To: product design
Subject: kick-off, flat-pack nightstand

Our bedroom range has a bed and a wardrobe but nothing to stand beside the bed. Buyers in small flats want one they can carry home and build alone. Please design a nightstand with two drawers and open space above them. We plan 3,000 a year. It must match the range: light oak grain, a woven cane look on the drawer fronts, gold details.

**Room.** At most 480 mm wide, 460 mm from the wall to its foremost point, and 480 to 620 mm high. It stands against a wall with a skirting board 15 mm thick and 100 mm high. A vacuum head 100 mm high and 300 mm wide must pass underneath from the front.

**Mass.** At most 17 kg.

**Top.** A lamp of up to 10 kg with a 140 mm base, on a surface that sags no more than 2 mm. Also up to 15 kg of books, phone and glasses. Nothing may roll off at the back or sides.

**Drawers.** 5 kg in each. At least 250 mm of the inside length must come clear of the cabinet. Allow for 20,000 openings and a 100 N tug on the handle.

**Safety.** With one loaded drawer right out it must stand unaided. With both out and loaded it must not fall either. EN 14749 applies.

**Surroundings.** Heated bedrooms, damp cloths, the odd spilt glass of water.

**Assembly.** The buyer has a screwdriver and a household drill. Any other tool comes in the box.

**Cost.** 45 euros at the factory gate, packed.

We have our usual furniture works: lacquering, upholstery, a metal shop with welding, laser, presses, bending, lathes and powder coating, and a wood shop with saws, routers, veneering and edge banding. Outside suppliers mould plastics, cast metal, cut glass, weave textiles and stock furniture fittings.

# The design

**What has to be carried, and what wants to tip**

The weights are modest. With 10 kg for the lamp, 15 kg of books, 10 kg in the drawers and about 15 kg of furniture, the feet carry 50 kg, or roughly 125 N each. The harder case is a light cabinet with its drawers hanging out in front. I keep that in view while I settle the layout.

**A tray with a bridge over it**

A flat top is the simplest answer, but even at the full 480 mm width it has no edge to stop a rolling glass, and lamp, books and phone share one level. So I let the sides rise 78 mm above the floor over the drawers and close the rear with a rail. That makes a tray, open at the front. A shelf 160 mm deep bridges its rear and takes the 140 mm lamp base. Books lie in the 198 mm in front of it, and flat things go into the 46 mm beneath.

The body is 430 mm wide, 380 deep and 550 high with its legs. The sides' upper front corners are rounded to 60 mm.

**Board**

Solid oak or veneered board would need finishing after cutting. At 45 euros I choose 15 mm MDF with an oak-print melamine face, which arrives finished and wipes clean. A 1 mm PVC band covers the outer edges that show. Going to 18 mm in all but the shelf would add about 12.7 dm³ × 0.2 × 0.75 kg/dm³ = 1.9 kg and use up the mass allowance.

The shelf is the exception, at 22 mm. In 15 mm board, at 3,000 MPa, a 100 N load in its middle gives 100 × 400³ / (48 × 3,000 × 44,700) = 1.0 mm of sag. With MDF's creep factor of 2.25 in dry rooms that grows over years to 1.0 × (1 + 2.25) = 3.3 mm, past the 2 mm allowed. At 22 mm it starts at 0.3 mm and grows to 3.3 × (15 / 22)³ = 1.0 mm. The price is 0.34 kg and one more thickness of board to stock.

The tray floor with 150 N in its middle sags about 0.6 mm, or 1.2 mm if only the 198 mm in front of the shelf did the work. Creep under books left lying could make that 2 to 4 mm. With 2 mm above it the upper drawer's front could jam, so it has 5 mm.

**Joints the buyer can close**

Screws through the sides would show their heads, so the panels are held by cam connectors and 6 mm dowels. These 14 cams are all the same standard fitting: a 15 mm bore, 12.5 deep, 34 from the panel's edge. They face the floor, the drawer space or the wall. Every hole in the sides is blind, 12 deep in 15. The 3 mm fibreboard back sits in grooves on all four edges and stops the body racking.

The shelf drops from above onto four short bolts. Drop-on connectors lock it with a 4 mm hex key, which goes in the box, and it then ties the tops of the sides together. Unlocked, it lifts out by its front edge. It turns about the rear bolts, 32 mm from its rear edge and 14.5 mm below its top, so the corner swings out √(32² + 14.5²) − 32 = 3.1 mm. I leave 4 mm to the rail.

**Drawers that come out far enough**

For 20,000 openings I buy ball slides rather than use wooden runners. The length is a choice between reach and balance. The box is 350 mm long with 335 mm inside, and a 300 mm slide brings 285 mm of that clear. A 250 mm slide would give 235, short of the 250 asked. A 350 mm slide would put the load 50 mm further out and cost about 3.6 N m of stability. I take 300. The slide is 12.7 mm thick and gets 13 mm a side, which makes the box 374 wide.

The box sides and back are 15 mm board, and the bottom is 3 mm fibreboard in grooves. Under 5 kg spread out, it sags about 3 mm, and with creep 3 × 3.25 = 10 mm. It starts 10 mm above the box's lower edge, with 17 mm more under the lower box, so nothing drags.

**Cane on a solid front**

Cane stretched over an open frame leaves the knob nothing to pull on. Instead, a 12 mm board forms the front, the cane is glued on it, and a 3 mm frame is glued over the cane's cut edge. Together they make 15 mm, and the edge bands hide the seam. Natural cane has to be soaked and tensioned, while PVC webbing is cut from the roll and stands a damp cloth.

The knob is turned aluminium, painted gold. An M4 screw holds it from inside through a 12 mm washer. A 100 N tug presses the washer on the board with 100 / 97 mm² = 1 MPa. The two cam bolts sit 19.5 mm above the knob, so the front prises about the top of the box sides, and each bolt takes 100 × 41.5 / (2 × 22) = 94 N.

**Legs, skirting and vacuum cleaner**

Running the sides down to the floor would put raw board edges in mop water. It would also foul the skirting, because the body's rear edge stands only 11.5 mm from the wall. Two loops of 12 × 1.2 mm steel tube do better. Each has four bends of one 20 mm radius. They stand 21.5 mm clear of the wall and leave 372 mm between them with no crossbar in the way.

Each loop is welded to a 60 × 3 mm steel strip and powder coated gold. The strip is screwed to the bottom and reaches 6 mm under the side, so it carries the side directly. Without a crossbar, a sideways push of 100 N on one runner prises at the screws: 100 × 137 / (24 × 4) = 143 N on each.

**Staying upright**

The front glides' rims are 154 mm ahead of the middle, 36 mm behind the body's face. About them, the body without drawers (10.8 kg at 172 mm) holds with 18.2 N m and a shut empty drawer with 2.7. A drawer right out takes 3.8, and its 5 kg takes 7.5. One open drawer leaves 9.6 N m. With both out and loaded the sum is 18.2 − 22.6 = −4.4 N m, and it tips.

Ballast at the back would need 1.4 kg merely to balance. Feet right under the front edge would leave about 4.5 N m, which 15 N on an open front would overcome. Neither protects a child who leans on a drawer, so the answer is a fixing to the wall. A bought steel angle under the tray floor takes a screw through the back and a 20 mm spacer into a wall plug, 439 mm up. With both drawers loaded and 100 N more on an open front, the screw carries (4 + 34) / 0.439 = about 87 N.

**Making and building**

The board pieces are sawn rectangles, routed and drilled; only the cabinet sides have a shaped outline. Strips are stamped, tubes bent, knobs turned. Slides, connectors, dowels, glides, screws and the wall kit are bought.

The factory glues fronts, cane, frames and bands, presses the connectors into the shelf, and welds and coats the legs. The buyer fits slides, bolts and dowels to the sides, then joins bottom, tray floor and rail to the left side. The back slides in, the right side closes the body, and ten cams are locked. Next come the legs. Then each drawer's sides are cammed to its front, the bottom slides in and the back is screwed on. The shelf drops in, the bracket and wall screw follow, and the drawers go in last.

**Check against the brief**

- Width 430 mm of 480, height 550 mm within 480 to 620, wall to knobs 411.5 mm of 460: met.
- Skirting, 15 × 100 mm: met, with 21.5 mm behind the legs and the body above it.
- Vacuum head, 100 × 300 mm: met, 134 mm high under the strips and 372 mm wide.
- Mass: met, about 15 kg of 17.
- Lamp: base met; sag met by calculation, 0.3 mm when first loaded and 1.0 mm over years. Creep over years is to be tested.
- Books, 15 kg: not settled, the tray floor sags 0.6 to 1.2 mm when first loaded. Creep under books left lying could make that 2 to 4 mm, which the 5 mm gap over the upper drawer's front takes up. Whether the lamp's 2 mm limit covers the tray too has to be asked; if so, its floor must be thicker. Rolling off at back and sides: met. Sides and rail fence the tray and stand 10 mm above the shelf; the front is open.
- Drawer load: slides met, rated 25 kg a pair. The thin bottom sags more under one concentrated weight, to be tested.
- Reach: met, 285 mm.
- 20,000 openings: to be tested.
- 100 N tug: to be tested. The cam bolts have only 11 mm of thread in a 12 mm board. With a drawer right out, the tug also needs the wall screw: it tips with 100 × 0.23 = 23 N m at the lower knob and 38 at the upper, and the empty cabinet holds with only 17.
- One loaded drawer out: met unaided, with 9.6 N m left. Some 29 N more on its front would tip it.
- Both out: met only with the wall screw fitted. Without it the nightstand falls, so the instructions must demand it. The plug's hold at 87 N has to be tested in common kinds of wall.
- EN 14749: to be tested, including the bolts 7.5 mm from the sides' lower edges and the leg screws.
- Spills: to be tested. Hidden board edges are bare and must be sealed if they swell.
- Range look: met by oak print, cane weave and gold legs and knobs, but for the shades, still to be compared with the bed and wardrobe.
- Tools: met, with the hex key in the box.
- Carried and built alone: not shown. The pack has yet to be designed and the build tried by one person.
- 3,000 a year: not shown until the works' hours are reckoned.
- 45 euros: not costed; parts, labour and packing must be priced before release. Ready-faced board, plain rectangles, one cam size and assembly by the buyer serve it.

One more weak spot is the frame's lip over the cane, only 2 mm thick. A thicker one would take board from the cam bolts, so I rely on the glue beneath it, which needs a peel test.

design.py (build123d, millimetres) builds the pieces and their assembly, and ends with product, the parts list, where each made piece names the folder of its shop programs. Its other words: bodies: what moves as one, the first standing still; joins: how the copies of a body hold; joints: a tree, each at 0 in the pose drawn; stops: copies that meet at the end of a range; order: each copy with the way it comes from, and how far; show: about six seconds of the product at work; comes_out: pulls right out; carries: the load of its use; yearly: how many are made in a year; spec: the ratings, loads, sizes and flows of such a product.

FILE: design.py
"""Flat-pack nightstand: two cane-front drawers, an open tray with a shelf, steel sled legs."""
from build123d import *


# Body, of melamine-faced MDF with a glued band on each edge that shows
WIDTH, DEPTH, HEIGHT = 430, 380, 550
BOARD, BAND = 15, 1
THIN = 3  # fibreboard of the back and the drawer bottoms
LEG_H = 137
BODY_H = HEIGHT - LEG_H
INNER = WIDTH - 2 * BOARD
CORNER_R = 60
OPENING = 305
TRAY_Z = OPENING + 2 * BOARD
RAIL_H = BODY_H - TRAY_Z
RAIL_INSET = 3  # from the rear edges
RAIL_Y = DEPTH / 2 - RAIL_INSET - BOARD / 2
SHELF_L, SHELF_D, SHELF_T, SHELF_DROP = INNER - 1, 160, 22, 10  # thicker than the rest, against creep under a lamp
SHELF_GAP = 4  # behind the shelf, so that it can be tilted out by its front edge
SHELF_Y = RAIL_Y - BOARD / 2 - SHELF_GAP - SHELF_D / 2
SHELF_Z = BODY_H - SHELF_DROP - SHELF_T
GROOVE_W, GROOVE_D, GROOVE_PLAY = 3.4, 6, 0.5
BACK_Y = DEPTH / 2 - 10
BACK_W, BACK_H = (size + 2 * (GROOVE_D - GROOVE_PLAY) for size in (INNER, OPENING))
GROOVE_L = BACK_H + 2 * GROOVE_W

# Standard 15 mm cam connector with a 34 mm bolt, and 6 x 30 dowel
CAM_D, CAM_H, CAM_DEPTH, CAM_EDGE = 15, 12, 12.5, 34
BOLT_PASSAGE, BOLT_SHANK, BOLT_PILOT, BOLT_THREAD_D, BOLT_THREAD_L = 8, 7.6, 5, 6.3, 11
DOWEL_D, DOWEL_L = 6, 30
FACE_DEPTH, EDGE_DEPTH = 12, 19  # blind holes in a face and in an edge
CAM_YS, DOWEL_YS = (-112, 112), (-144, 144)  # on the 32 mm grid
RAIL_CAM_Z, RAIL_DOWEL_Z = 22, 54

# Standard 20 mm drop-on connectors lock the removable shelf to the sides; a 4 mm hex key turns them in the niche
LOCK_D, LOCK_EDGE, LOCK_YS = 20, 9.5, (-48, 48)
LOCK_MOUTH = 14  # where a bore opens to the shelf's end, wide enough to leave no feather edge
LOCK_RIM_D, LOCK_RIM_T, LOCK_BARB, LOCK_BARB_ZS = 23, 1, 0.25, (-9, -6, -3)

# Anti-tip kit. The nightstand stands on its legs; an angle under the niche floor, screwed through the back and a spacer
# into a plug in the wall, keeps it upright when both drawers are out and loaded
BRACKET_W, BRACKET_L, BRACKET_T, BRACKET_HOLE_AT, BRACKET_PITCH = 40, 30, 2.5, 18, 20
BRACKET_Y, BRACKET_Z = BACK_Y - THIN / 2, TRAY_Z - BOARD
WALL_SCREW_D, WALL_SCREW_L, WALL_SCREW_HOLE, WALL_PASSAGE = 5, 70, 5.5, 8
WALL_SCREW_Z = BRACKET_Z - BRACKET_HOLE_AT
PLUG_D, PLUG_L, PLUG_BORE = 8, 40, 3.6
SPACER_D, SPACER_L = 15, 20  # leaves room for a skirting board behind the legs
WALL_Y = BACK_Y + THIN / 2 + SPACER_L

# Drawers
GAP, FRONT_H = 2, 147
TOP_GAP = 5  # over the upper front, where the laden niche floor sags
FRONT_W = INNER - 2 * GAP
FRONT_ZS = (BOARD + GAP, BOARD + OPENING - TOP_GAP - FRONT_H)
FIELD_W, FIELD_H, FIELD_R = 345, 99, 6
FRAME_T = 3  # a frame glued on each front makes up its thickness and traps the cane; the bands cover the seam
FRONT_T = BOARD - FRAME_T
CANE_PITCH, CANE_HOLE, CANE_GRID = 4.4, 1.8, (82, 26)
CANE_T, CANE_LAP, CANE_PLAY, CANE_R = 1, 10, 1, 7  # its cut edge lies in a rebate, under the frame's lip
CANE_W, CANE_H = FIELD_W + 2 * CANE_LAP, FIELD_H + 2 * CANE_LAP
REBATE_W, REBATE_H, REBATE_R = CANE_W + 2 * CANE_PLAY, CANE_H + 2 * CANE_PLAY, CANE_R + CANE_PLAY
KNOB_D, KNOB_L, KNOB_HEAD, KNOB_STEM = 18, 22, 7, 10
KNOB_COVE, KNOB_RIM, KNOB_EDGE = 2.5, 1, 3
KNOB_THREAD, KNOB_TAP_DRILL, KNOB_HOLE, KNOB_TAP_L, KNOB_DRILL_L = 4, 3.3, 4.5, 12, 15  # M4
KNOB_SCREW_L = 22
WASHER_D, WASHER_HOLE, WASHER_T = 12, 4.3, 1  # ISO 7093 M4
SLIDE_L, SLIDE_H, SLIDE_T, SLIDE_WEB, TRAVEL = 300, 35, 12.7, 2, 300  # standard full-extension ball slide
SLIDE_SPACE, SLIDE_SETBACK = 13, 2  # the slide takes 12.7 to 13.5 a side
RUNNER_H, BUFFER_L = 22, 10
SLIDE_HOLES, RUNNER_HOLES = (35, 131, 259), (35, 259)  # on the 32 mm grid
BOX_W, BOX_L, BOX_H, BOX_RISE = INNER - 2 * SLIDE_SPACE, 350, 100, 15
BOX_Y = -DEPTH / 2 + BOARD
SLIDE_Y = BOX_Y + SLIDE_SETBACK
BOX_X = (BOX_W - BOARD) / 2
BOX_INNER = BOX_W - 2 * BOARD
BOX_GROOVE_Z, BOX_DOWEL_Z, BOX_SLIDE_Z, BOX_CAM_Z = 11.5, 28, 50, 78
BOX_SCREW_ZS = (28, 72)
BASE_W, BASE_L = (size + 2 * (GROOVE_D - GROOVE_PLAY) for size in (BOX_INNER, BOX_L - BOARD))
FRONT_GROOVE_L = BASE_W + 2 * GROOVE_W
SCREW_D, SCREW_HOLE, SCREW_PILOT, BOX_SCREW_L, BOX_PILOT_L = 3.5, 4, 2.5, 40, 27

# Legs
LEG_X, LEG_SPAN, TUBE_D, TUBE_WALL, BEND_R = 192, 348, 12, 1.2, 20
LEG_GAP = 1  # the tube's ends meet under the strip
GLIDE_D, GLIDE_H = 10, 4
GLIDE_Y = (LEG_SPAN - GLIDE_D) / 2 - BEND_R
GLIDE_HOLE, GLIDE_STEM, GLIDE_BARB = 4, 3.8, 4.8
STRIP_L, STRIP_W, STRIP_T, STRIP_R, STRIP_X = 316, 60, 3, 4, 176  # it reaches under the side and carries it
LEG_SCREW_X, LEG_SCREW_YS = 170, (-144, -48, 48, 144)  # far enough from the tube for a screwdriver's handle
CAM_ACCESS = 12  # holes in the strip, through which the bottom's cams are tightened
STRIP_HOLES = [(LEG_SCREW_X - STRIP_X, y) for y in LEG_SCREW_YS]
ACCESS_HOLES = [(INNER / 2 - CAM_EDGE - STRIP_X, y) for y in CAM_YS]
LEG_SCREW_D, LEG_SCREW_HOLE, LEG_PILOT = 4, 4.5, 2.8
LEG_RISE = LEG_H - STRIP_T - GLIDE_H - TUBE_D

# Hole patterns. A panel lies with its bored face on z = 0; hand is 1 on the left, -1 on the right.
HANDS = (1, -1)
CROSS_ZS = (BOARD / 2, TRAY_Z - BOARD / 2)
SIDE_BOLTS = [(y, z) for z in CROSS_ZS for y in CAM_YS] + [(RAIL_Y, TRAY_Z + RAIL_CAM_Z)]
SIDE_DOWELS = [(y, z) for z in CROSS_ZS for y in DOWEL_YS] + [(RAIL_Y, TRAY_Z + RAIL_DOWEL_Z)]
SHELF_BOLTS = [(SHELF_Y + y, SHELF_Z + BOARD / 2) for y in LOCK_YS]
LOCK_BORES = [(hand * (INNER / 2 - LOCK_EDGE), y) for hand in HANDS for y in LOCK_YS]
BRACKET_HOLES = [(hand * BRACKET_PITCH / 2, -BRACKET_HOLE_AT) for hand in HANDS]
BRACKET_SCREWS = [(x, BRACKET_Y + y) for x, y in BRACKET_HOLES]
BACK_HOLE = Plane((0, WALL_SCREW_Z - TRAY_Z / 2, THIN / 2))
SLIDE_ZS = [z + BOX_RISE + BOX_SLIDE_Z for z in FRONT_ZS]
SIDE_SCREWS = [(SLIDE_Y + y, z) for z in SLIDE_ZS for y in SLIDE_HOLES]
LEG_SCREWS = [(-hand * LEG_SCREW_X, y) for hand in HANDS for y in LEG_SCREW_YS]
FRONT_BOLTS = [(hand * BOX_X, BOX_RISE + BOX_CAM_Z) for hand in HANDS]
FRONT_DOWELS = [(hand * BOX_X, BOX_RISE + BOX_DOWEL_Z) for hand in HANDS]
RUNNER_SCREWS = [(SLIDE_SETBACK + y, BOX_SLIDE_Z) for y in RUNNER_HOLES]
BOX_SCREWS = [(BOX_L - BOARD / 2, z) for z in BOX_SCREW_ZS]
ON_FLOOR = (Align.CENTER, Align.CENTER, Align.MIN)
HANGING = (Align.CENTER, Align.CENTER, Align.MAX)


def handed(points, hand):
    return [(hand * x, y) for x, y in points]


def cam_bores(ys):
    return [(hand * (INNER / 2 - CAM_EDGE), y) for hand in HANDS for y in ys]


def edge_planes(length, ys, hands=HANDS):
    """Mouths of holes in a panel's end edges, facing out."""
    return [Plane((hand * length / 2, y, -BOARD / 2), z_dir=(hand, 0, 0)) for hand in hands for y in ys]


def bore(places, d, depth):
    with Locations(*places):
        Cylinder(d / 2, depth, align=HANGING, mode=Mode.SUBTRACT)


def make_side(hand):
    with BuildPart() as side:
        with BuildSketch() as outline:
            with Locations((hand * BAND / 2, (BODY_H - BAND) / 2)):
                Rectangle(DEPTH - BAND, BODY_H - BAND)
            fillet(outline.vertices().sort_by_distance((-hand * DEPTH, BODY_H))[0], CORNER_R - BAND)
        extrude(amount=-BOARD)
        with BuildSketch(), Locations((hand * BACK_Y, TRAY_Z / 2)):
            SlotOverall(GROOVE_L, GROOVE_W, rotation=90)
        extrude(amount=-GROOVE_D, mode=Mode.SUBTRACT)
        bore(handed(SIDE_BOLTS + SHELF_BOLTS, hand), BOLT_PILOT, FACE_DEPTH)
        bore(handed(SIDE_DOWELS, hand), DOWEL_D, FACE_DEPTH)
        bore(handed(SIDE_SCREWS, hand), SCREW_PILOT, FACE_DEPTH)
    return side.part


def make_left_side():
    return make_side(1)


def make_right_side():
    return make_side(-1)


def make_cross_panel(length_y, middle_y, cam_ys, dowel_ys):
    """A board between the sides, bored for cams and dowels at both ends."""
    with BuildPart() as panel:
        with BuildSketch(), Locations((0, middle_y)):
            Rectangle(INNER, length_y)
        extrude(amount=-BOARD)
        bore(cam_bores(cam_ys), CAM_D, CAM_DEPTH)
        bore(edge_planes(INNER, cam_ys), BOLT_PASSAGE, CAM_EDGE)
        bore(edge_planes(INNER, dowel_ys), DOWEL_D, EDGE_DEPTH)
    return panel.part


def make_bottom():
    with BuildPart() as bottom:
        add(make_cross_panel(DEPTH - BAND, BAND / 2, CAM_YS, DOWEL_YS))
        bore(LEG_SCREWS, LEG_PILOT, FACE_DEPTH)
        with BuildSketch(Plane.XY.offset(-BOARD)), Locations((0, BACK_Y)):
            Rectangle(INNER, GROOVE_W)
        extrude(amount=GROOVE_D, mode=Mode.SUBTRACT)
    return bottom.part


def make_niche_floor():
    with BuildPart() as floor:
        add(make_cross_panel(DEPTH - BAND, BAND / 2, CAM_YS, DOWEL_YS))
        with BuildSketch(), Locations((0, BACK_Y)):
            Rectangle(INNER, GROOVE_W)
        extrude(amount=-GROOVE_D, mode=Mode.SUBTRACT)
        bore(BRACKET_SCREWS, LEG_PILOT, FACE_DEPTH)
    return floor.part


def make_back_rail():
    return make_cross_panel(RAIL_H - BAND, (RAIL_H - BAND) / 2, [RAIL_CAM_Z], [RAIL_DOWEL_Z])


def make_shelf():
    with BuildPart() as shelf:
        with BuildSketch(), Locations((0, BAND / 2)):
            Rectangle(SHELF_L, SHELF_D - BAND)
        extrude(amount=-SHELF_T)
        bore(LOCK_BORES, LOCK_D, CAM_DEPTH)
        with BuildSketch(), Locations(*[(hand * SHELF_L / 2, y) for hand in HANDS for y in LOCK_YS]):
            Rectangle(LOCK_EDGE, LOCK_MOUTH)
        extrude(amount=-CAM_DEPTH, mode=Mode.SUBTRACT)
    return shelf.part


def make_sheet(length, width, thickness):
    with BuildPart() as sheet:
        with BuildSketch():
            Rectangle(length, width)
        extrude(amount=thickness / 2, both=True)
    return sheet.part


def make_back():
    with BuildPart() as back:
        add(make_sheet(BACK_W, BACK_H, THIN))
        bore([BACK_HOLE], WALL_PASSAGE, THIN)
    return back.part


def make_drawer_bottom():
    return make_sheet(BASE_W, BASE_L, THIN)


def make_drawer_front():
    with BuildPart() as front:
        with BuildSketch(), Locations((0, FRONT_H / 2)):
            Rectangle(FRONT_W - 2 * BAND, FRONT_H - 2 * BAND)
        extrude(amount=-FRONT_T)
        with BuildSketch(), Locations((0, BOX_RISE + BOX_GROOVE_Z)):
            SlotOverall(FRONT_GROOVE_L, GROOVE_W)
        extrude(amount=-GROOVE_D, mode=Mode.SUBTRACT)
        bore(FRONT_BOLTS, BOLT_PILOT, FRONT_T)
        bore(FRONT_DOWELS, DOWEL_D, FRONT_T)
        bore([(0, FRONT_H / 2)], KNOB_HOLE, FRONT_T)
    return front.part


def make_cane_frame():
    """Its rebated rear face is on z = 0."""
    with BuildPart() as cane_frame:
        with BuildSketch():
            Rectangle(FRONT_W - 2 * BAND, FRONT_H - 2 * BAND)
            RectangleRounded(FIELD_W, FIELD_H, FIELD_R, mode=Mode.SUBTRACT)
        extrude(amount=-FRAME_T)
        with BuildSketch():
            RectangleRounded(REBATE_W, REBATE_H, REBATE_R)
        extrude(amount=-CANE_T, mode=Mode.SUBTRACT)
    return cane_frame.part


def make_drawer_side(hand):
    """Its outer face is on z = 0, its front end on x = 0."""
    with BuildPart() as side:
        with BuildSketch(), Locations((-hand * BOX_L / 2, (BOX_H - BAND) / 2)):
            Rectangle(BOX_L, BOX_H - BAND)
        extrude(amount=-BOARD)
        with BuildSketch(Plane.XY.offset(-BOARD)), Locations((-hand * BOX_L / 2, BOX_GROOVE_Z)):
            Rectangle(BOX_L, GROOVE_W)
        extrude(amount=GROOVE_D, mode=Mode.SUBTRACT)
        bore([(-hand * CAM_EDGE, BOX_CAM_Z)], CAM_D, CAM_DEPTH)
        bore(edge_planes(0, [BOX_CAM_Z], [hand]), BOLT_PASSAGE, CAM_EDGE)
        bore(edge_planes(0, [BOX_DOWEL_Z], [hand]), DOWEL_D, EDGE_DEPTH)
        bore(handed(RUNNER_SCREWS, -hand), SCREW_PILOT, FACE_DEPTH)
        with Locations(*handed(BOX_SCREWS, -hand)):
            CounterSinkHole(SCREW_HOLE / 2, SCREW_D, counter_sink_angle=90)
    return side.part


def make_left_drawer_side():
    return make_drawer_side(1)


def make_right_drawer_side():
    return make_drawer_side(-1)


def make_drawer_back():
    with BuildPart() as back:
        with BuildSketch(), Locations((0, (BOX_H - BAND) / 2)):
            Rectangle(BOX_INNER, BOX_H - BAND)
        extrude(amount=-BOARD)
        with BuildSketch(), Locations((0, BOX_GROOVE_Z)):
            Rectangle(BOX_INNER, GROOVE_W)
        extrude(amount=-GROOVE_D, mode=Mode.SUBTRACT)
        bore(edge_planes(BOX_INNER, BOX_SCREW_ZS), SCREW_PILOT, BOX_PILOT_L)
    return back.part


def make_panel_band():
    return make_sheet(INNER, BOARD, BAND)


def make_shelf_band():
    return make_sheet(SHELF_L, SHELF_T, BAND)


def make_front_band():
    return make_sheet(FRONT_W, BOARD, BAND)


def make_front_end_band():
    return make_sheet(FRONT_H - 2 * BAND, BOARD, BAND)


def make_drawer_side_band():
    return make_sheet(BOX_L, BOARD, BAND)


def make_drawer_back_band():
    return make_sheet(BOX_INNER, BOARD, BAND)


def make_side_band():
    """Runs up a side's front edge, round its corner and along its top."""
    with BuildPart() as band:
        with BuildSketch() as outline:
            Rectangle(DEPTH, BODY_H, align=(Align.CENTER, Align.MIN))
            fillet(outline.vertices().sort_by_distance((-DEPTH, BODY_H))[0], CORNER_R)
        extrude(amount=BOARD / 2, both=True)
        with BuildSketch() as board, Locations((BAND, -BAND)):
            Rectangle(DEPTH, BODY_H, align=(Align.CENTER, Align.MIN))
            fillet(board.vertices().sort_by_distance((-DEPTH, BODY_H))[0], CORNER_R - BAND)
        extrude(amount=BOARD / 2, both=True, mode=Mode.SUBTRACT)
    return band.part


def make_knob():
    under_head = KNOB_L - KNOB_HEAD
    with BuildPart() as knob:
        with BuildSketch(Plane.XZ) as profile:
            Polygon((0, 0), (KNOB_STEM / 2, 0), (KNOB_STEM / 2, under_head), (KNOB_D / 2, under_head),
                    (KNOB_D / 2, KNOB_L), (0, KNOB_L), align=None)
            fillet(profile.vertices().sort_by_distance((KNOB_STEM / 2, under_head))[0], KNOB_COVE)
            fillet(profile.vertices().sort_by_distance((KNOB_D / 2, under_head))[0], KNOB_RIM)
            fillet(profile.vertices().sort_by_distance((KNOB_D / 2, KNOB_L))[0], KNOB_EDGE)
        revolve(axis=Axis.Z)
        with Locations(-Plane.XY):
            CounterSinkHole(KNOB_THREAD / 2, KNOB_HOLE / 2, KNOB_TAP_L, counter_sink_angle=90)
        bore([-Plane.XY], KNOB_TAP_DRILL, KNOB_DRILL_L)
    return knob.part


def make_leg():
    """Its origin is in the middle of the floor runner."""
    half, end = LEG_SPAN / 2, LEG_GAP / 2
    with BuildPart() as leg:
        with BuildLine(Plane.YZ):
            FilletPolyline((-end, LEG_RISE), (-half, LEG_RISE), (-half, 0), (half, 0), (half, LEG_RISE), (end, LEG_RISE), radius=BEND_R)
        with BuildSketch(Plane((0, -end, LEG_RISE), z_dir=(0, -1, 0))):
            Circle(TUBE_D / 2)
            Circle(TUBE_D / 2 - TUBE_WALL, mode=Mode.SUBTRACT)
        sweep()
        bore([(0, y, 0) for y in (-GLIDE_Y, GLIDE_Y)], GLIDE_HOLE, TUBE_D)
    return leg.part


def make_mounting_strip():
    with BuildPart() as strip:
        with BuildSketch():
            RectangleRounded(STRIP_W, STRIP_L, STRIP_R)
        extrude(amount=-STRIP_T)
        with Locations(*STRIP_HOLES):
            CounterSinkHole(LEG_SCREW_HOLE / 2, LEG_SCREW_D, counter_sink_angle=90)
        bore(ACCESS_HOLES, CAM_ACCESS, STRIP_T)
    return strip.part


# Bought parts
def make_turned(*profile):
    with BuildPart() as part:
        with BuildSketch(Plane.XZ):
            Polygon((0, profile[0][1]), *profile, (0, profile[-1][1]), align=None)
        revolve(axis=Axis.Z)
    return part.part


def make_wood_screw(d, length):
    return make_turned((0.15, -length), (d / 2, 1.2 * d - length), (d / 2, -d / 2), (d, 0))


def make_cane_panel():
    """The weave's open squares are left out under the knob."""
    grid = [place.position for place in GridLocations(CANE_PITCH, CANE_PITCH, *CANE_GRID).local_locations]
    outline, square = RectangleRounded(CANE_W, CANE_H, CANE_R).wire(), Rectangle(CANE_HOLE, CANE_HOLE).wire()
    openings = [Pos(p) * square for p in grid if p.length > CANE_PITCH]
    weave = Face(outline, [*openings, Circle(KNOB_HOLE / 2).wire()])
    with BuildPart() as cane:
        extrude(weave, amount=CANE_T, clean=False)
    return cane.part


def make_cam_bolt(reach):
    neck, head = reach - 8, reach - 3
    return make_turned((BOLT_THREAD_D / 2, -BOLT_THREAD_L), (BOLT_THREAD_D / 2, 0), (BOLT_SHANK / 2, 0), (BOLT_SHANK / 2, neck),
                       (1.75, neck), (1.75, head), (3, head), (3, reach))


def make_cam(hex_socket=False):
    """Locked on a bolt that comes from +x; its mouth faces the bolt half a turn back."""
    with BuildPart() as cam:
        Cylinder(CAM_D / 2 - 0.05, CAM_H, align=HANGING)
        bore([(-1, 0, -4)], 9.4, 8)
        with Locations((0, -2.4, -BOARD / 2)):
            Box(CAM_D, 11, 3.6, mode=Mode.SUBTRACT)
        with Locations((-5, 0, -4)):
            Box(6, 6.4, 8, align=HANGING, mode=Mode.SUBTRACT)
        with BuildSketch():
            if hex_socket:
                RegularPolygon(2, 6, major_radius=False)
            else:
                Rectangle(7, 1.2)
                Rectangle(1.2, 7)
        extrude(amount=-2.5, mode=Mode.SUBTRACT)
    return cam.part


def make_shelf_lock():
    """The connector's barbed housing: its slot drops over the bolt, its flat bears on the side, its rim carries the shelf."""
    r = LOCK_D / 2
    barbs = [point for z in LOCK_BARB_ZS for point in ((r, z - 1.5), (r + LOCK_BARB, z), (r, z))]
    with BuildPart() as lock:
        add(make_turned((r, -CAM_DEPTH), *barbs, (r, 0), (LOCK_RIM_D / 2, 0), (LOCK_RIM_D / 2, LOCK_RIM_T)))
        split(bisect_by=Plane.YZ.offset(LOCK_EDGE), keep=Keep.BOTTOM)
        bore([(0, 0, LOCK_RIM_T)], CAM_D, CAM_H + LOCK_RIM_T)
        with BuildSketch(Plane.YZ):
            SlotOverall(BOARD + BOLT_SHANK, BOLT_PASSAGE, rotation=90)
        extrude(amount=LOCK_EDGE, mode=Mode.SUBTRACT)
    return lock.part

def make_wall_bracket():
    with BuildPart() as bracket:
        Box(BRACKET_W, BRACKET_L, BRACKET_T, align=(Align.CENTER, Align.MAX, Align.MIN))
        Box(BRACKET_W, BRACKET_T, BRACKET_L, align=(Align.CENTER, Align.MAX, Align.MIN))
        with Locations(*[(x, y, BRACKET_T) for x, y in BRACKET_HOLES]):
            CounterSinkHole(LEG_SCREW_HOLE / 2, LEG_SCREW_D, counter_sink_angle=90)
        with Locations(Plane((0, -BRACKET_T, BRACKET_HOLE_AT), z_dir=(0, -1, 0))):
            CounterSinkHole(WALL_SCREW_HOLE / 2, WALL_SCREW_D, counter_sink_angle=90)
    return bracket.part


def make_ring(d, hole, length):
    with BuildPart() as ring:
        Cylinder(d / 2, length, align=ON_FLOOR)
        Hole(hole / 2)
    return ring.part

def make_channel(height, depth, length, holes):
    """A slide member along x, its web on z = 0."""
    with BuildPart() as channel:
        with BuildSketch(Plane.YZ):
            Rectangle(height, depth, align=(Align.CENTER, Align.MIN))
            with Locations((0, SLIDE_WEB)):
                Rectangle(height - 2.4, depth, align=(Align.CENTER, Align.MIN), mode=Mode.SUBTRACT)
        extrude(amount=length)
        with Locations(*[(x, 0, SLIDE_WEB) for x in holes]):
            CounterSinkHole(SCREW_HOLE / 2, SCREW_D, counter_sink_angle=90)
    return channel.part


def make_slide():
    """The cabinet member, with the buffer at its rear end."""
    with BuildPart() as slide:
        add(make_channel(SLIDE_H, SLIDE_T - 2, SLIDE_L, SLIDE_HOLES))
        with BuildSketch(Plane.YZ), Locations(*[(hand * (RUNNER_H / 2 + 3.05), 7.5) for hand in HANDS]):
            Rectangle(6, 5)
        extrude(amount=SLIDE_L)
        with Locations((SLIDE_L - BUFFER_L / 2, 0, 0)):
            Box(BUFFER_L, SLIDE_H, SLIDE_T - 2, align=ON_FLOOR)
    return slide.part


def make_glide():
    """A saddle for the tube, with a split stem whose barb catches behind the wall."""
    catch = GLIDE_H + TUBE_WALL + 0.7
    with BuildPart() as glide:
        Cylinder(GLIDE_D / 2, GLIDE_H + 1.5, align=ON_FLOOR)
        with Locations((0, 0, GLIDE_H + TUBE_D / 2)):
            Cylinder(TUBE_D / 2, GLIDE_D, rotation=(90, 0, 0), mode=Mode.SUBTRACT)
        add(make_turned((GLIDE_STEM / 2, 0), (GLIDE_STEM / 2, catch), (GLIDE_BARB / 2, catch), (1.5, catch + 3)))
        with Locations((0, 0, 1)):
            Box(1.2, GLIDE_BARB, catch + 3, align=ON_FLOOR, mode=Mode.SUBTRACT)
    return glide.part


def frame(origin, z_dir, x_dir=(0, 0, 1)):
    return Plane(origin, x_dir=x_dir, z_dir=z_dir).location


# Places
RIGHT, REAR, UP, LEFT, FORE, DOWN = (1, 0, 0), (0, 1, 0), (0, 0, 1), (-1, 0, 0), (0, -1, 0), (0, 0, -1)
SIDE_AT = {hand: frame((-hand * INNER / 2, 0, LEG_H), (hand, 0, 0), (0, hand, 0)) for hand in HANDS}
FRONT_AT = [frame((0, BOX_Y, LEG_H + z), REAR, LEFT) for z in FRONT_ZS]
BOX_ZS = [LEG_H + z + BOX_RISE for z in FRONT_ZS]
BOX_SIDE_AT = {hand: [frame((-hand * BOX_W / 2, BOX_Y, z), (-hand, 0, 0), (0, -hand, 0)) for z in BOX_ZS] for hand in HANDS}
BOLT_AT = [frame((-hand * INNER / 2, y, LEG_H + z), (hand, 0, 0), REAR if z > TRAY_Z else DOWN) for hand in HANDS for y, z in SIDE_BOLTS]
BOLT_AT += [frame((-hand * BOX_X, BOX_Y, z + BOX_CAM_Z), REAR, (-hand, 0, 0)) for z in BOX_ZS for hand in HANDS]
CAM_AT = [at * frame((BOARD / 2, 0, CAM_EDGE), RIGHT, DOWN) for at in BOLT_AT]
SHELF_BOLT_AT = [frame((-hand * INNER / 2, y, LEG_H + z), (hand, 0, 0), DOWN) for hand in HANDS for y, z in SHELF_BOLTS]
LOCK_AT = [at * frame((BOARD / 2, 0, LOCK_EDGE), RIGHT, DOWN) for at in SHELF_BOLT_AT]
BRACKET_AT = frame((0, BRACKET_Y, LEG_H + BRACKET_Z), DOWN, LEFT)


def on_sides(points, z=0):
    return [SIDE_AT[hand] * Pos(x, y, z) for hand in HANDS for x, y in handed(points, hand)]


def on_drawer_sides(points, z=0):
    return [BOX_SIDE_AT[hand][k] * Pos(x, y, z) for k in (0, 1) for hand in HANDS for x, y in handed(points, -hand)]


if __name__ == "__main__":
    side_band, panel_band = make_side_band(), make_panel_band()
    front, cane, cane_frame, knob = make_drawer_front(), make_cane_panel(), make_cane_frame(), make_knob()
    front_band, end_band, box_band, box_back_band = make_front_band(), make_front_end_band(), make_drawer_side_band(), make_drawer_back_band()
    box_left, box_right, box_back, box_bottom = make_left_drawer_side(), make_right_drawer_side(), make_drawer_back(), make_drawer_bottom()
    leg, strip, glide = make_leg(), make_mounting_strip(), make_glide()
    slide, runner = make_slide(), make_channel(RUNNER_H, SLIDE_T - 4, SLIDE_L - BUFFER_L, RUNNER_HOLES)
    bolt, cam, washer = make_cam_bolt(CAM_EDGE), make_cam(), make_ring(WASHER_D, WASHER_HOLE, WASHER_T)
    shelf_bolt, shelf_cam, shelf_lock = make_cam_bolt(LOCK_EDGE), make_cam(hex_socket=True), make_shelf_lock()
    dowel = make_turned((2.2, 0), (DOWEL_D / 2, 1), (DOWEL_D / 2, DOWEL_L - 1), (2.2, DOWEL_L))
    knob_screw = make_turned((2, -KNOB_SCREW_L), (2, 0), (4, 0), (4, 1.4), (2.45, 3.1))
    slide_screw, box_screw, leg_screw = make_wood_screw(SCREW_D, 12), make_wood_screw(SCREW_D, BOX_SCREW_L), make_wood_screw(LEG_SCREW_D, 14)
    band_y, box_back_y, cane_z = (BAND - DEPTH) / 2, BOX_Y + BOX_L - BOARD / 2, -FRONT_T
    assembly = Compound(children=[
        SIDE_AT[1] * make_left_side(),  # Left side-1
        SIDE_AT[-1] * make_right_side(),  # Right side-1
        frame((0, 0, LEG_H), DOWN, LEFT) * make_bottom(),  # Bottom-1
        frame((0, 0, LEG_H + TRAY_Z - BOARD), DOWN, LEFT) * make_niche_floor(),  # Niche floor-1
        frame((0, RAIL_Y + BOARD / 2, LEG_H + TRAY_Z), REAR, LEFT) * make_back_rail(),  # Back rail-1
        frame((0, SHELF_Y, LEG_H + SHELF_Z), DOWN, LEFT) * make_shelf(),  # Shelf-1
        frame((0, BACK_Y, LEG_H + TRAY_Z / 2), REAR, LEFT) * make_back(),  # Back-1
        *[frame((-hand * (WIDTH - BOARD) / 2, 0, LEG_H), RIGHT, REAR) * side_band for hand in HANDS],  # Side band
        *[frame((0, band_y, LEG_H + z), REAR, LEFT) * panel_band for z in CROSS_ZS],  # Panel band
        Pos(0, RAIL_Y, HEIGHT - BAND / 2) * panel_band,  # Panel band-3
        frame((0, SHELF_Y + (BAND - SHELF_D) / 2, LEG_H + SHELF_Z + SHELF_T / 2), REAR, LEFT) * make_shelf_band(),  # Shelf band-1
        *[at * front for at in FRONT_AT],  # Drawer front
        *[at * frame((0, y, -BOARD / 2), REAR, LEFT) * front_band for at in FRONT_AT for y in (BAND / 2, FRONT_H - BAND / 2)],  # Front band
        *[at * frame((hand * (FRONT_W - BAND) / 2, FRONT_H / 2, -BOARD / 2), RIGHT, REAR) * end_band for at in FRONT_AT for hand in HANDS],  # Front end band
        *[at * frame((0, FRONT_H / 2, cane_z), DOWN, LEFT) * cane for at in FRONT_AT],  # Cane panel
        *[at * Pos(0, FRONT_H / 2, cane_z) * cane_frame for at in FRONT_AT],  # Cane frame
        *[at * frame((0, FRONT_H / 2, cane_z - CANE_T), DOWN, LEFT) * knob for at in FRONT_AT],  # Knob
        *[at * Pos(0, FRONT_H / 2) * washer for at in FRONT_AT],  # Knob washer
        *[at * Pos(0, FRONT_H / 2, WASHER_T) * knob_screw for at in FRONT_AT],  # Knob screw
        *[at * box_left for at in BOX_SIDE_AT[1]],  # Left drawer side
        *[at * box_right for at in BOX_SIDE_AT[-1]],  # Right drawer side
        *[frame((0, BOX_Y + BOX_L - BOARD, z), FORE, RIGHT) * box_back for z in BOX_ZS],  # Drawer back
        *[frame((-hand * BOX_X, BOX_Y + BOX_L / 2, z + BOX_H - BAND / 2), UP, REAR) * box_band for z in BOX_ZS for hand in HANDS],  # Drawer side band
        *[Pos(0, box_back_y, z + BOX_H - BAND / 2) * box_back_band for z in BOX_ZS],  # Drawer back band
        *[Pos(0, BOX_Y + (BOX_L - BOARD) / 2, z + BOX_GROOVE_Z) * box_bottom for z in BOX_ZS],  # Drawer bottom
        *[at * box_screw for at in on_drawer_sides(BOX_SCREWS)],  # Drawer screw
        *[frame((-hand * INNER / 2, SLIDE_Y, LEG_H + z), (hand, 0, 0), REAR) * slide for hand in HANDS for z in SLIDE_ZS],  # Slide
        *[frame((-hand * BOX_W / 2, SLIDE_Y, LEG_H + z), (-hand, 0, 0), REAR) * runner for z in SLIDE_ZS for hand in HANDS],  # Slide runner
        *[at * slide_screw for at in on_sides(SIDE_SCREWS, SLIDE_WEB) + on_drawer_sides(RUNNER_SCREWS, SLIDE_WEB)],  # Slide screw
        *[at * bolt for at in BOLT_AT],  # Cam bolt
        *[at * cam for at in CAM_AT],  # Cam
        *[at * dowel for at in on_sides(SIDE_DOWELS, -FACE_DEPTH)],  # Dowel
        *[at * Pos(x, y, EDGE_DEPTH - DOWEL_L) * dowel for at in FRONT_AT for x, y in FRONT_DOWELS],  # Dowel
        *[at * shelf_bolt for at in SHELF_BOLT_AT],  # Shelf bolt
        *[at * shelf_lock for at in LOCK_AT],  # Shelf lock
        *[at * shelf_cam for at in LOCK_AT],  # Shelf cam
        *[Pos(-hand * LEG_X, 0, GLIDE_H + TUBE_D / 2) * leg for hand in HANDS],  # Leg
        *[frame((-hand * STRIP_X, 0, LEG_H - STRIP_T), DOWN, (-hand, 0, 0)) * strip for hand in HANDS],  # Mounting strip
        *[frame((x, y, LEG_H - STRIP_T), DOWN, LEFT) * leg_screw for x, y in LEG_SCREWS],  # Leg screw
        *[Pos(-hand * LEG_X, y) * glide for hand in HANDS for y in (-GLIDE_Y, GLIDE_Y)],  # Glide
        BRACKET_AT * make_wall_bracket(),  # Wall bracket-1
        *[BRACKET_AT * Pos(x, y, BRACKET_T) * leg_screw for x, y in BRACKET_HOLES],  # Bracket screw
        frame((0, BRACKET_Y - BRACKET_T, LEG_H + WALL_SCREW_Z), FORE) * make_wood_screw(WALL_SCREW_D, WALL_SCREW_L),  # Wall screw-1
        frame((0, WALL_Y, LEG_H + WALL_SCREW_Z), FORE) * make_ring(SPACER_D, WALL_SCREW_HOLE, SPACER_L),  # Wall spacer-1
        frame((0, WALL_Y, LEG_H + WALL_SCREW_Z), REAR) * make_ring(PLUG_D, PLUG_BORE, PLUG_L),  # Wall plug-1
    ])


# Pieces, joins and order of assembly; drawer 1 is the lower
def made(material, finish, *names):
    return {name: {"folder": name.lower().replace(" ", "_"), "material": material, "finish": finish} for name in names}


def copies(name, count, first=1):
    return [f"{name}-{first + k}" for k in range(count)]


def put(names, way, travel=50):
    return {"put": names, "from": way, "travel": travel}


def group(name, first, *steps):
    return {"group": name, "steps": [{"put": [first]}, *steps]}


def lock_cam(n, name="Cam", places=CAM_AT):
    """The cam drops over its bolt's head and is turned half a turn."""
    at = Plane(places[n - 1])
    return put([f"{name}-{n}"], at.z_dir, 15) | {"turn": {"at": at.origin, "axis": at.z_dir, "angle": 180}}


def side_steps(k, board, inward):
    return group(board, f"{board}-1", put([f"Side band-{k + 1}"], (0, -1, 1)),
                 put(copies("Slide", 2, 2 * k + 1), inward), put(copies("Slide screw", 6, 6 * k + 1), inward),
                 put(copies("Cam bolt", 5, 5 * k + 1) + copies("Dowel", 5, 5 * k + 1) + copies("Shelf bolt", 2, 2 * k + 1), inward))


def leg_steps(n):
    return group(f"leg {n}", f"Leg-{n}", put([f"Mounting strip-{n}"], UP), put(copies("Glide", 2, 2 * n - 1), DOWN))


def drawer_steps(n):
    left, right = 2 * n - 1, 2 * n
    return group(
        f"drawer {n}", f"Drawer front-{n}", put([f"Cane panel-{n}"], FORE), put([f"Cane frame-{n}"], FORE),
        put([f"Front end band-{left}"], LEFT), put([f"Front end band-{right}"], RIGHT),
        put([f"Front band-{left}"], DOWN), put([f"Front band-{right}"], UP),
        put([f"Knob washer-{n}"], REAR), put([f"Knob-{n}"], FORE), put([f"Knob screw-{n}"], REAR),
        put(copies("Cam bolt", 2, 10 + left), REAR),
        group(f"left wall {n}", f"Left drawer side-{n}", put([f"Drawer side band-{left}"], UP), put([f"Dowel-{10 + left}"], FORE)),
        group(f"right wall {n}", f"Right drawer side-{n}", put([f"Drawer side band-{right}"], UP), put([f"Dowel-{10 + right}"], FORE)),
        group(f"back wall {n}", f"Drawer back-{n}", put([f"Drawer back band-{n}"], UP)),
        put([f"@left wall {n}"], REAR), put([f"@right wall {n}"], REAR), lock_cam(10 + left), lock_cam(10 + right),
        put([f"Drawer bottom-{n}"], REAR, 380), put([f"@back wall {n}"], REAR),
        put(copies("Drawer screw", 2, 4 * n - 3), LEFT), put(copies("Drawer screw", 2, 4 * n - 1), RIGHT),
        put([f"Slide runner-{left}"], LEFT), put(copies("Slide screw", 2, 4 * n + 9), LEFT),
        put([f"Slide runner-{right}"], RIGHT), put(copies("Slide screw", 2, 4 * n + 11), RIGHT))


def drawer_copies(n):
    each = {"Drawer front": 1, "Cane panel": 1, "Cane frame": 1, "Knob": 1, "Knob screw": 1, "Knob washer": 1, "Left drawer side": 1,
            "Right drawer side": 1, "Drawer back": 1, "Drawer bottom": 1, "Drawer back band": 1, "Front band": 2,
            "Front end band": 2, "Drawer side band": 2, "Slide runner": 2, "Drawer screw": 4}
    names = [name for piece, count in each.items() for name in copies(piece, count, count * (n - 1) + 1)]
    return names + [name for piece in ("Cam", "Cam bolt", "Dowel") for name in copies(piece, 2, 2 * n + 9)] + copies("Slide screw", 4, 4 * n + 9)


def drawer_joins(n):
    on_front = copies("Front band", 2, 2 * n - 1) + copies("Front end band", 2, 2 * n - 1) + [f"Cane panel-{n}"]
    return [[name, f"{layer}-{n}", "glue"] for name in on_front for layer in ("Drawer front", "Cane frame")] + [
        [f"Cane frame-{n}", f"Drawer front-{n}", "glue"],
        [f"Drawer side band-{2 * n - 1}", f"Left drawer side-{n}", "glue"],
        [f"Drawer side band-{2 * n}", f"Right drawer side-{n}", "glue"],
        [f"Drawer back band-{n}", f"Drawer back-{n}", "glue"]]


BALL_SLIDE = {"bought": "full-extension ball slide 300 x 35, 25 kg a pair", "material": "steel", "finish": "zinc steel"}
SHELF_LOCK = {"bought": "drop-on shelf connector 20 x 12.5, barbed housing with locking cam, 4 mm hex key"}
BOLT = {"material": "steel", "finish": "zinc steel",
        "threads": [{"male": True, "d": BOLT_THREAD_D, "pitch": -2, "from": [0, 0, 0], "to": [0, 0, -BOLT_THREAD_L]}]}
KNOB_TO_WALL_SCREW = KNOB_L + CANE_T - FRAME_T + DEPTH / 2 + BRACKET_Y - BRACKET_T + WALL_SCREW_L
DRAWERS = {"lower drawer": 1, "upper drawer": 2}
product = {
    "name": "Nightstand with two cane-front drawers",
    "yearly": 3000,
    "pieces": {
        **made("MDF", "oak", "Left side", "Right side", "Bottom", "Niche floor", "Back rail", "Shelf", "Back", "Drawer front", "Cane frame",
               "Left drawer side", "Right drawer side", "Drawer back", "Drawer bottom"),
        **made("PVC", "oak", "Side band", "Panel band", "Shelf band", "Front band", "Front end band", "Drawer side band", "Drawer back band"),
        **made("aluminium 6061-T6", "#d8b486 paint", "Knob"),
        **made("mild steel S235", "#cfae88 paint", "Leg", "Mounting strip"),
        "Cane panel": {"bought": "woven PVC cane webbing, square mesh, cut to size from the roll", "material": "PVC", "finish": "#f0e0c6 plastic"},
        "Slide": BALL_SLIDE | {"grams": 180},
        "Slide runner": BALL_SLIDE | {"grams": 70},
        "Cam": {"bought": "cam connector housing 15 x 12", "material": "zinc", "finish": "zinc steel"},
        "Cam bolt": BOLT | {"bought": "cam connector bolt 34, for a 5 mm hole"},
        "Dowel": {"bought": "fluted beech dowel 6 x 30", "material": "beech", "finish": "beech"},
        "Shelf lock": SHELF_LOCK | {"material": "PA6", "finish": "#cfae88 plastic"},
        "Shelf cam": SHELF_LOCK | {"material": "zinc", "finish": "zinc steel"},
        "Shelf bolt": BOLT | {"bought": "drop-on connector bolt 9.5, for a 5 mm hole"},
        "Glide": {"bought": "barbed saddle glide for 12 mm tube, 4 mm hole", "material": "HDPE", "finish": "#3a302a plastic"},
        "Knob screw": {"bought": f"ISO7045 M4x{KNOB_SCREW_L}"},  # bought with a locking patch on its thread
        "Knob washer": {"bought": "broad washer 4.3 x 12 x 1", "material": "steel", "finish": "zinc steel"},
        "Slide screw": {"bought": "WOOD 3.5x12"},
        "Drawer screw": {"bought": "WOOD 3.5x40"},
        "Leg screw": {"bought": "WOOD 4x14"},
        "Wall bracket": {"bought": "anti-tip angle bracket 30 x 30 x 40 x 2.5", "material": "steel", "finish": "zinc steel"},
        "Bracket screw": {"bought": "WOOD 4x14"},
        "Wall screw": {"bought": "WOOD 5x70"},
        "Wall spacer": {"bought": "nylon spacer 5.5 x 15 x 20", "material": "PA6", "finish": "grey plastic"},
        "Wall plug": {"bought": "nylon wall plug 8 x 40", "material": "PA6", "finish": "grey plastic"},
    },
    "bodies": {"cabinet": ["Left side-1"], **{name: drawer_copies(n) for name, n in DRAWERS.items()}},
    "joins": [  # hot-melt under the bands, slow-setting polyurethane glue between front, cane and frame, which are pressed together
        ["Side band-1", "Left side-1", "glue"], ["Side band-2", "Right side-1", "glue"], ["Panel band-1", "Bottom-1", "glue"],
        ["Panel band-2", "Niche floor-1", "glue"], ["Panel band-3", "Back rail-1", "glue"], ["Shelf band-1", "Shelf-1", "glue"],
        *drawer_joins(1), *drawer_joins(2),
        *[[f"Leg-{n}", f"Mounting strip-{n}", "weld"] for n in (1, 2)],  # MIG stitches on both sides of the tube's top run
        *[[f"Glide-{n}", f"Leg-{(n + 1) // 2}", "snap"] for n in (1, 2, 3, 4)],
        *[[name, "Shelf-1", "press"] for name in copies("Shelf lock", 4)],
    ],
    # Each slide's own buffer grips the shut drawer, and its own latch ends the travel until its lever is pressed
    "joints": [{"name": name, "type": "slide", "on": "cabinet", "moves": name, "at": [0, 0, LEG_H + SLIDE_ZS[n - 1]],
                "axis": FORE, "range": [0, TRAVEL], "comes_out": True} for name, n in DRAWERS.items()],
    "stops": [{"joint": name, "at": 0, "between": [f"Slide runner-{2 * n - 1}", f"Slide-{n}"]} for name, n in DRAWERS.items()],
    "order": [  # cane, frames, bands, shelf locks, welds and glides are the factory's work, the rest is the buyer's
        side_steps(0, "Left side", RIGHT), side_steps(1, "Right side", LEFT),
        group("bottom", "Bottom-1", put(["Panel band-1"], FORE)),
        group("niche floor", "Niche floor-1", put(["Panel band-2"], FORE)),
        group("rail", "Back rail-1", put(["Panel band-3"], UP)),
        group("shelf", "Shelf-1", put(["Shelf band-1"], FORE), put(copies("Shelf lock", 4), DOWN)),
        leg_steps(1), leg_steps(2), drawer_steps(1), drawer_steps(2),
        {"put": ["@Left side"]}, put(["@bottom"], RIGHT), put(["@niche floor"], RIGHT), put(["@rail"], RIGHT, 420),
        put(["Back-1"], RIGHT, 430), put(["@Right side"], RIGHT), *[lock_cam(n) for n in range(1, 11)],
        put(["@leg 1"], DOWN), put(["@leg 2"], DOWN), put(copies("Leg screw", 8), DOWN),
        put(["@shelf"], UP), *[lock_cam(n, "Shelf cam", LOCK_AT) for n in (1, 2, 3, 4)],
        put(["Wall bracket-1"], DOWN), put(copies("Bracket screw", 2), DOWN),
        put(["Wall screw-1"], FORE, 80), put(["Wall spacer-1"], REAR, 70), put(["Wall plug-1"], REAR),
        put(["@drawer 1"], FORE, 400), put(["@drawer 2"], FORE, 400),
    ],
    "show": [{"move": {"upper drawer": TRAVEL}, "seconds": 1.5}, {"move": {"upper drawer": 0}, "seconds": 1.5},
             {"move": {"lower drawer": TRAVEL}, "seconds": 1.5}, {"move": {"lower drawer": 0}, "seconds": 1.5}],
    "carries": [{"on": ["Shelf-1"], "newtons": 100}, {"on": ["Niche floor-1"], "newtons": 150},
                {"on": ["Drawer bottom-1"], "newtons": 50}, {"on": ["Drawer bottom-2"], "newtons": 50}],
    "spec": {"size": [WIDTH, KNOB_TO_WALL_SCREW, HEIGHT], "grams": 15180},
}
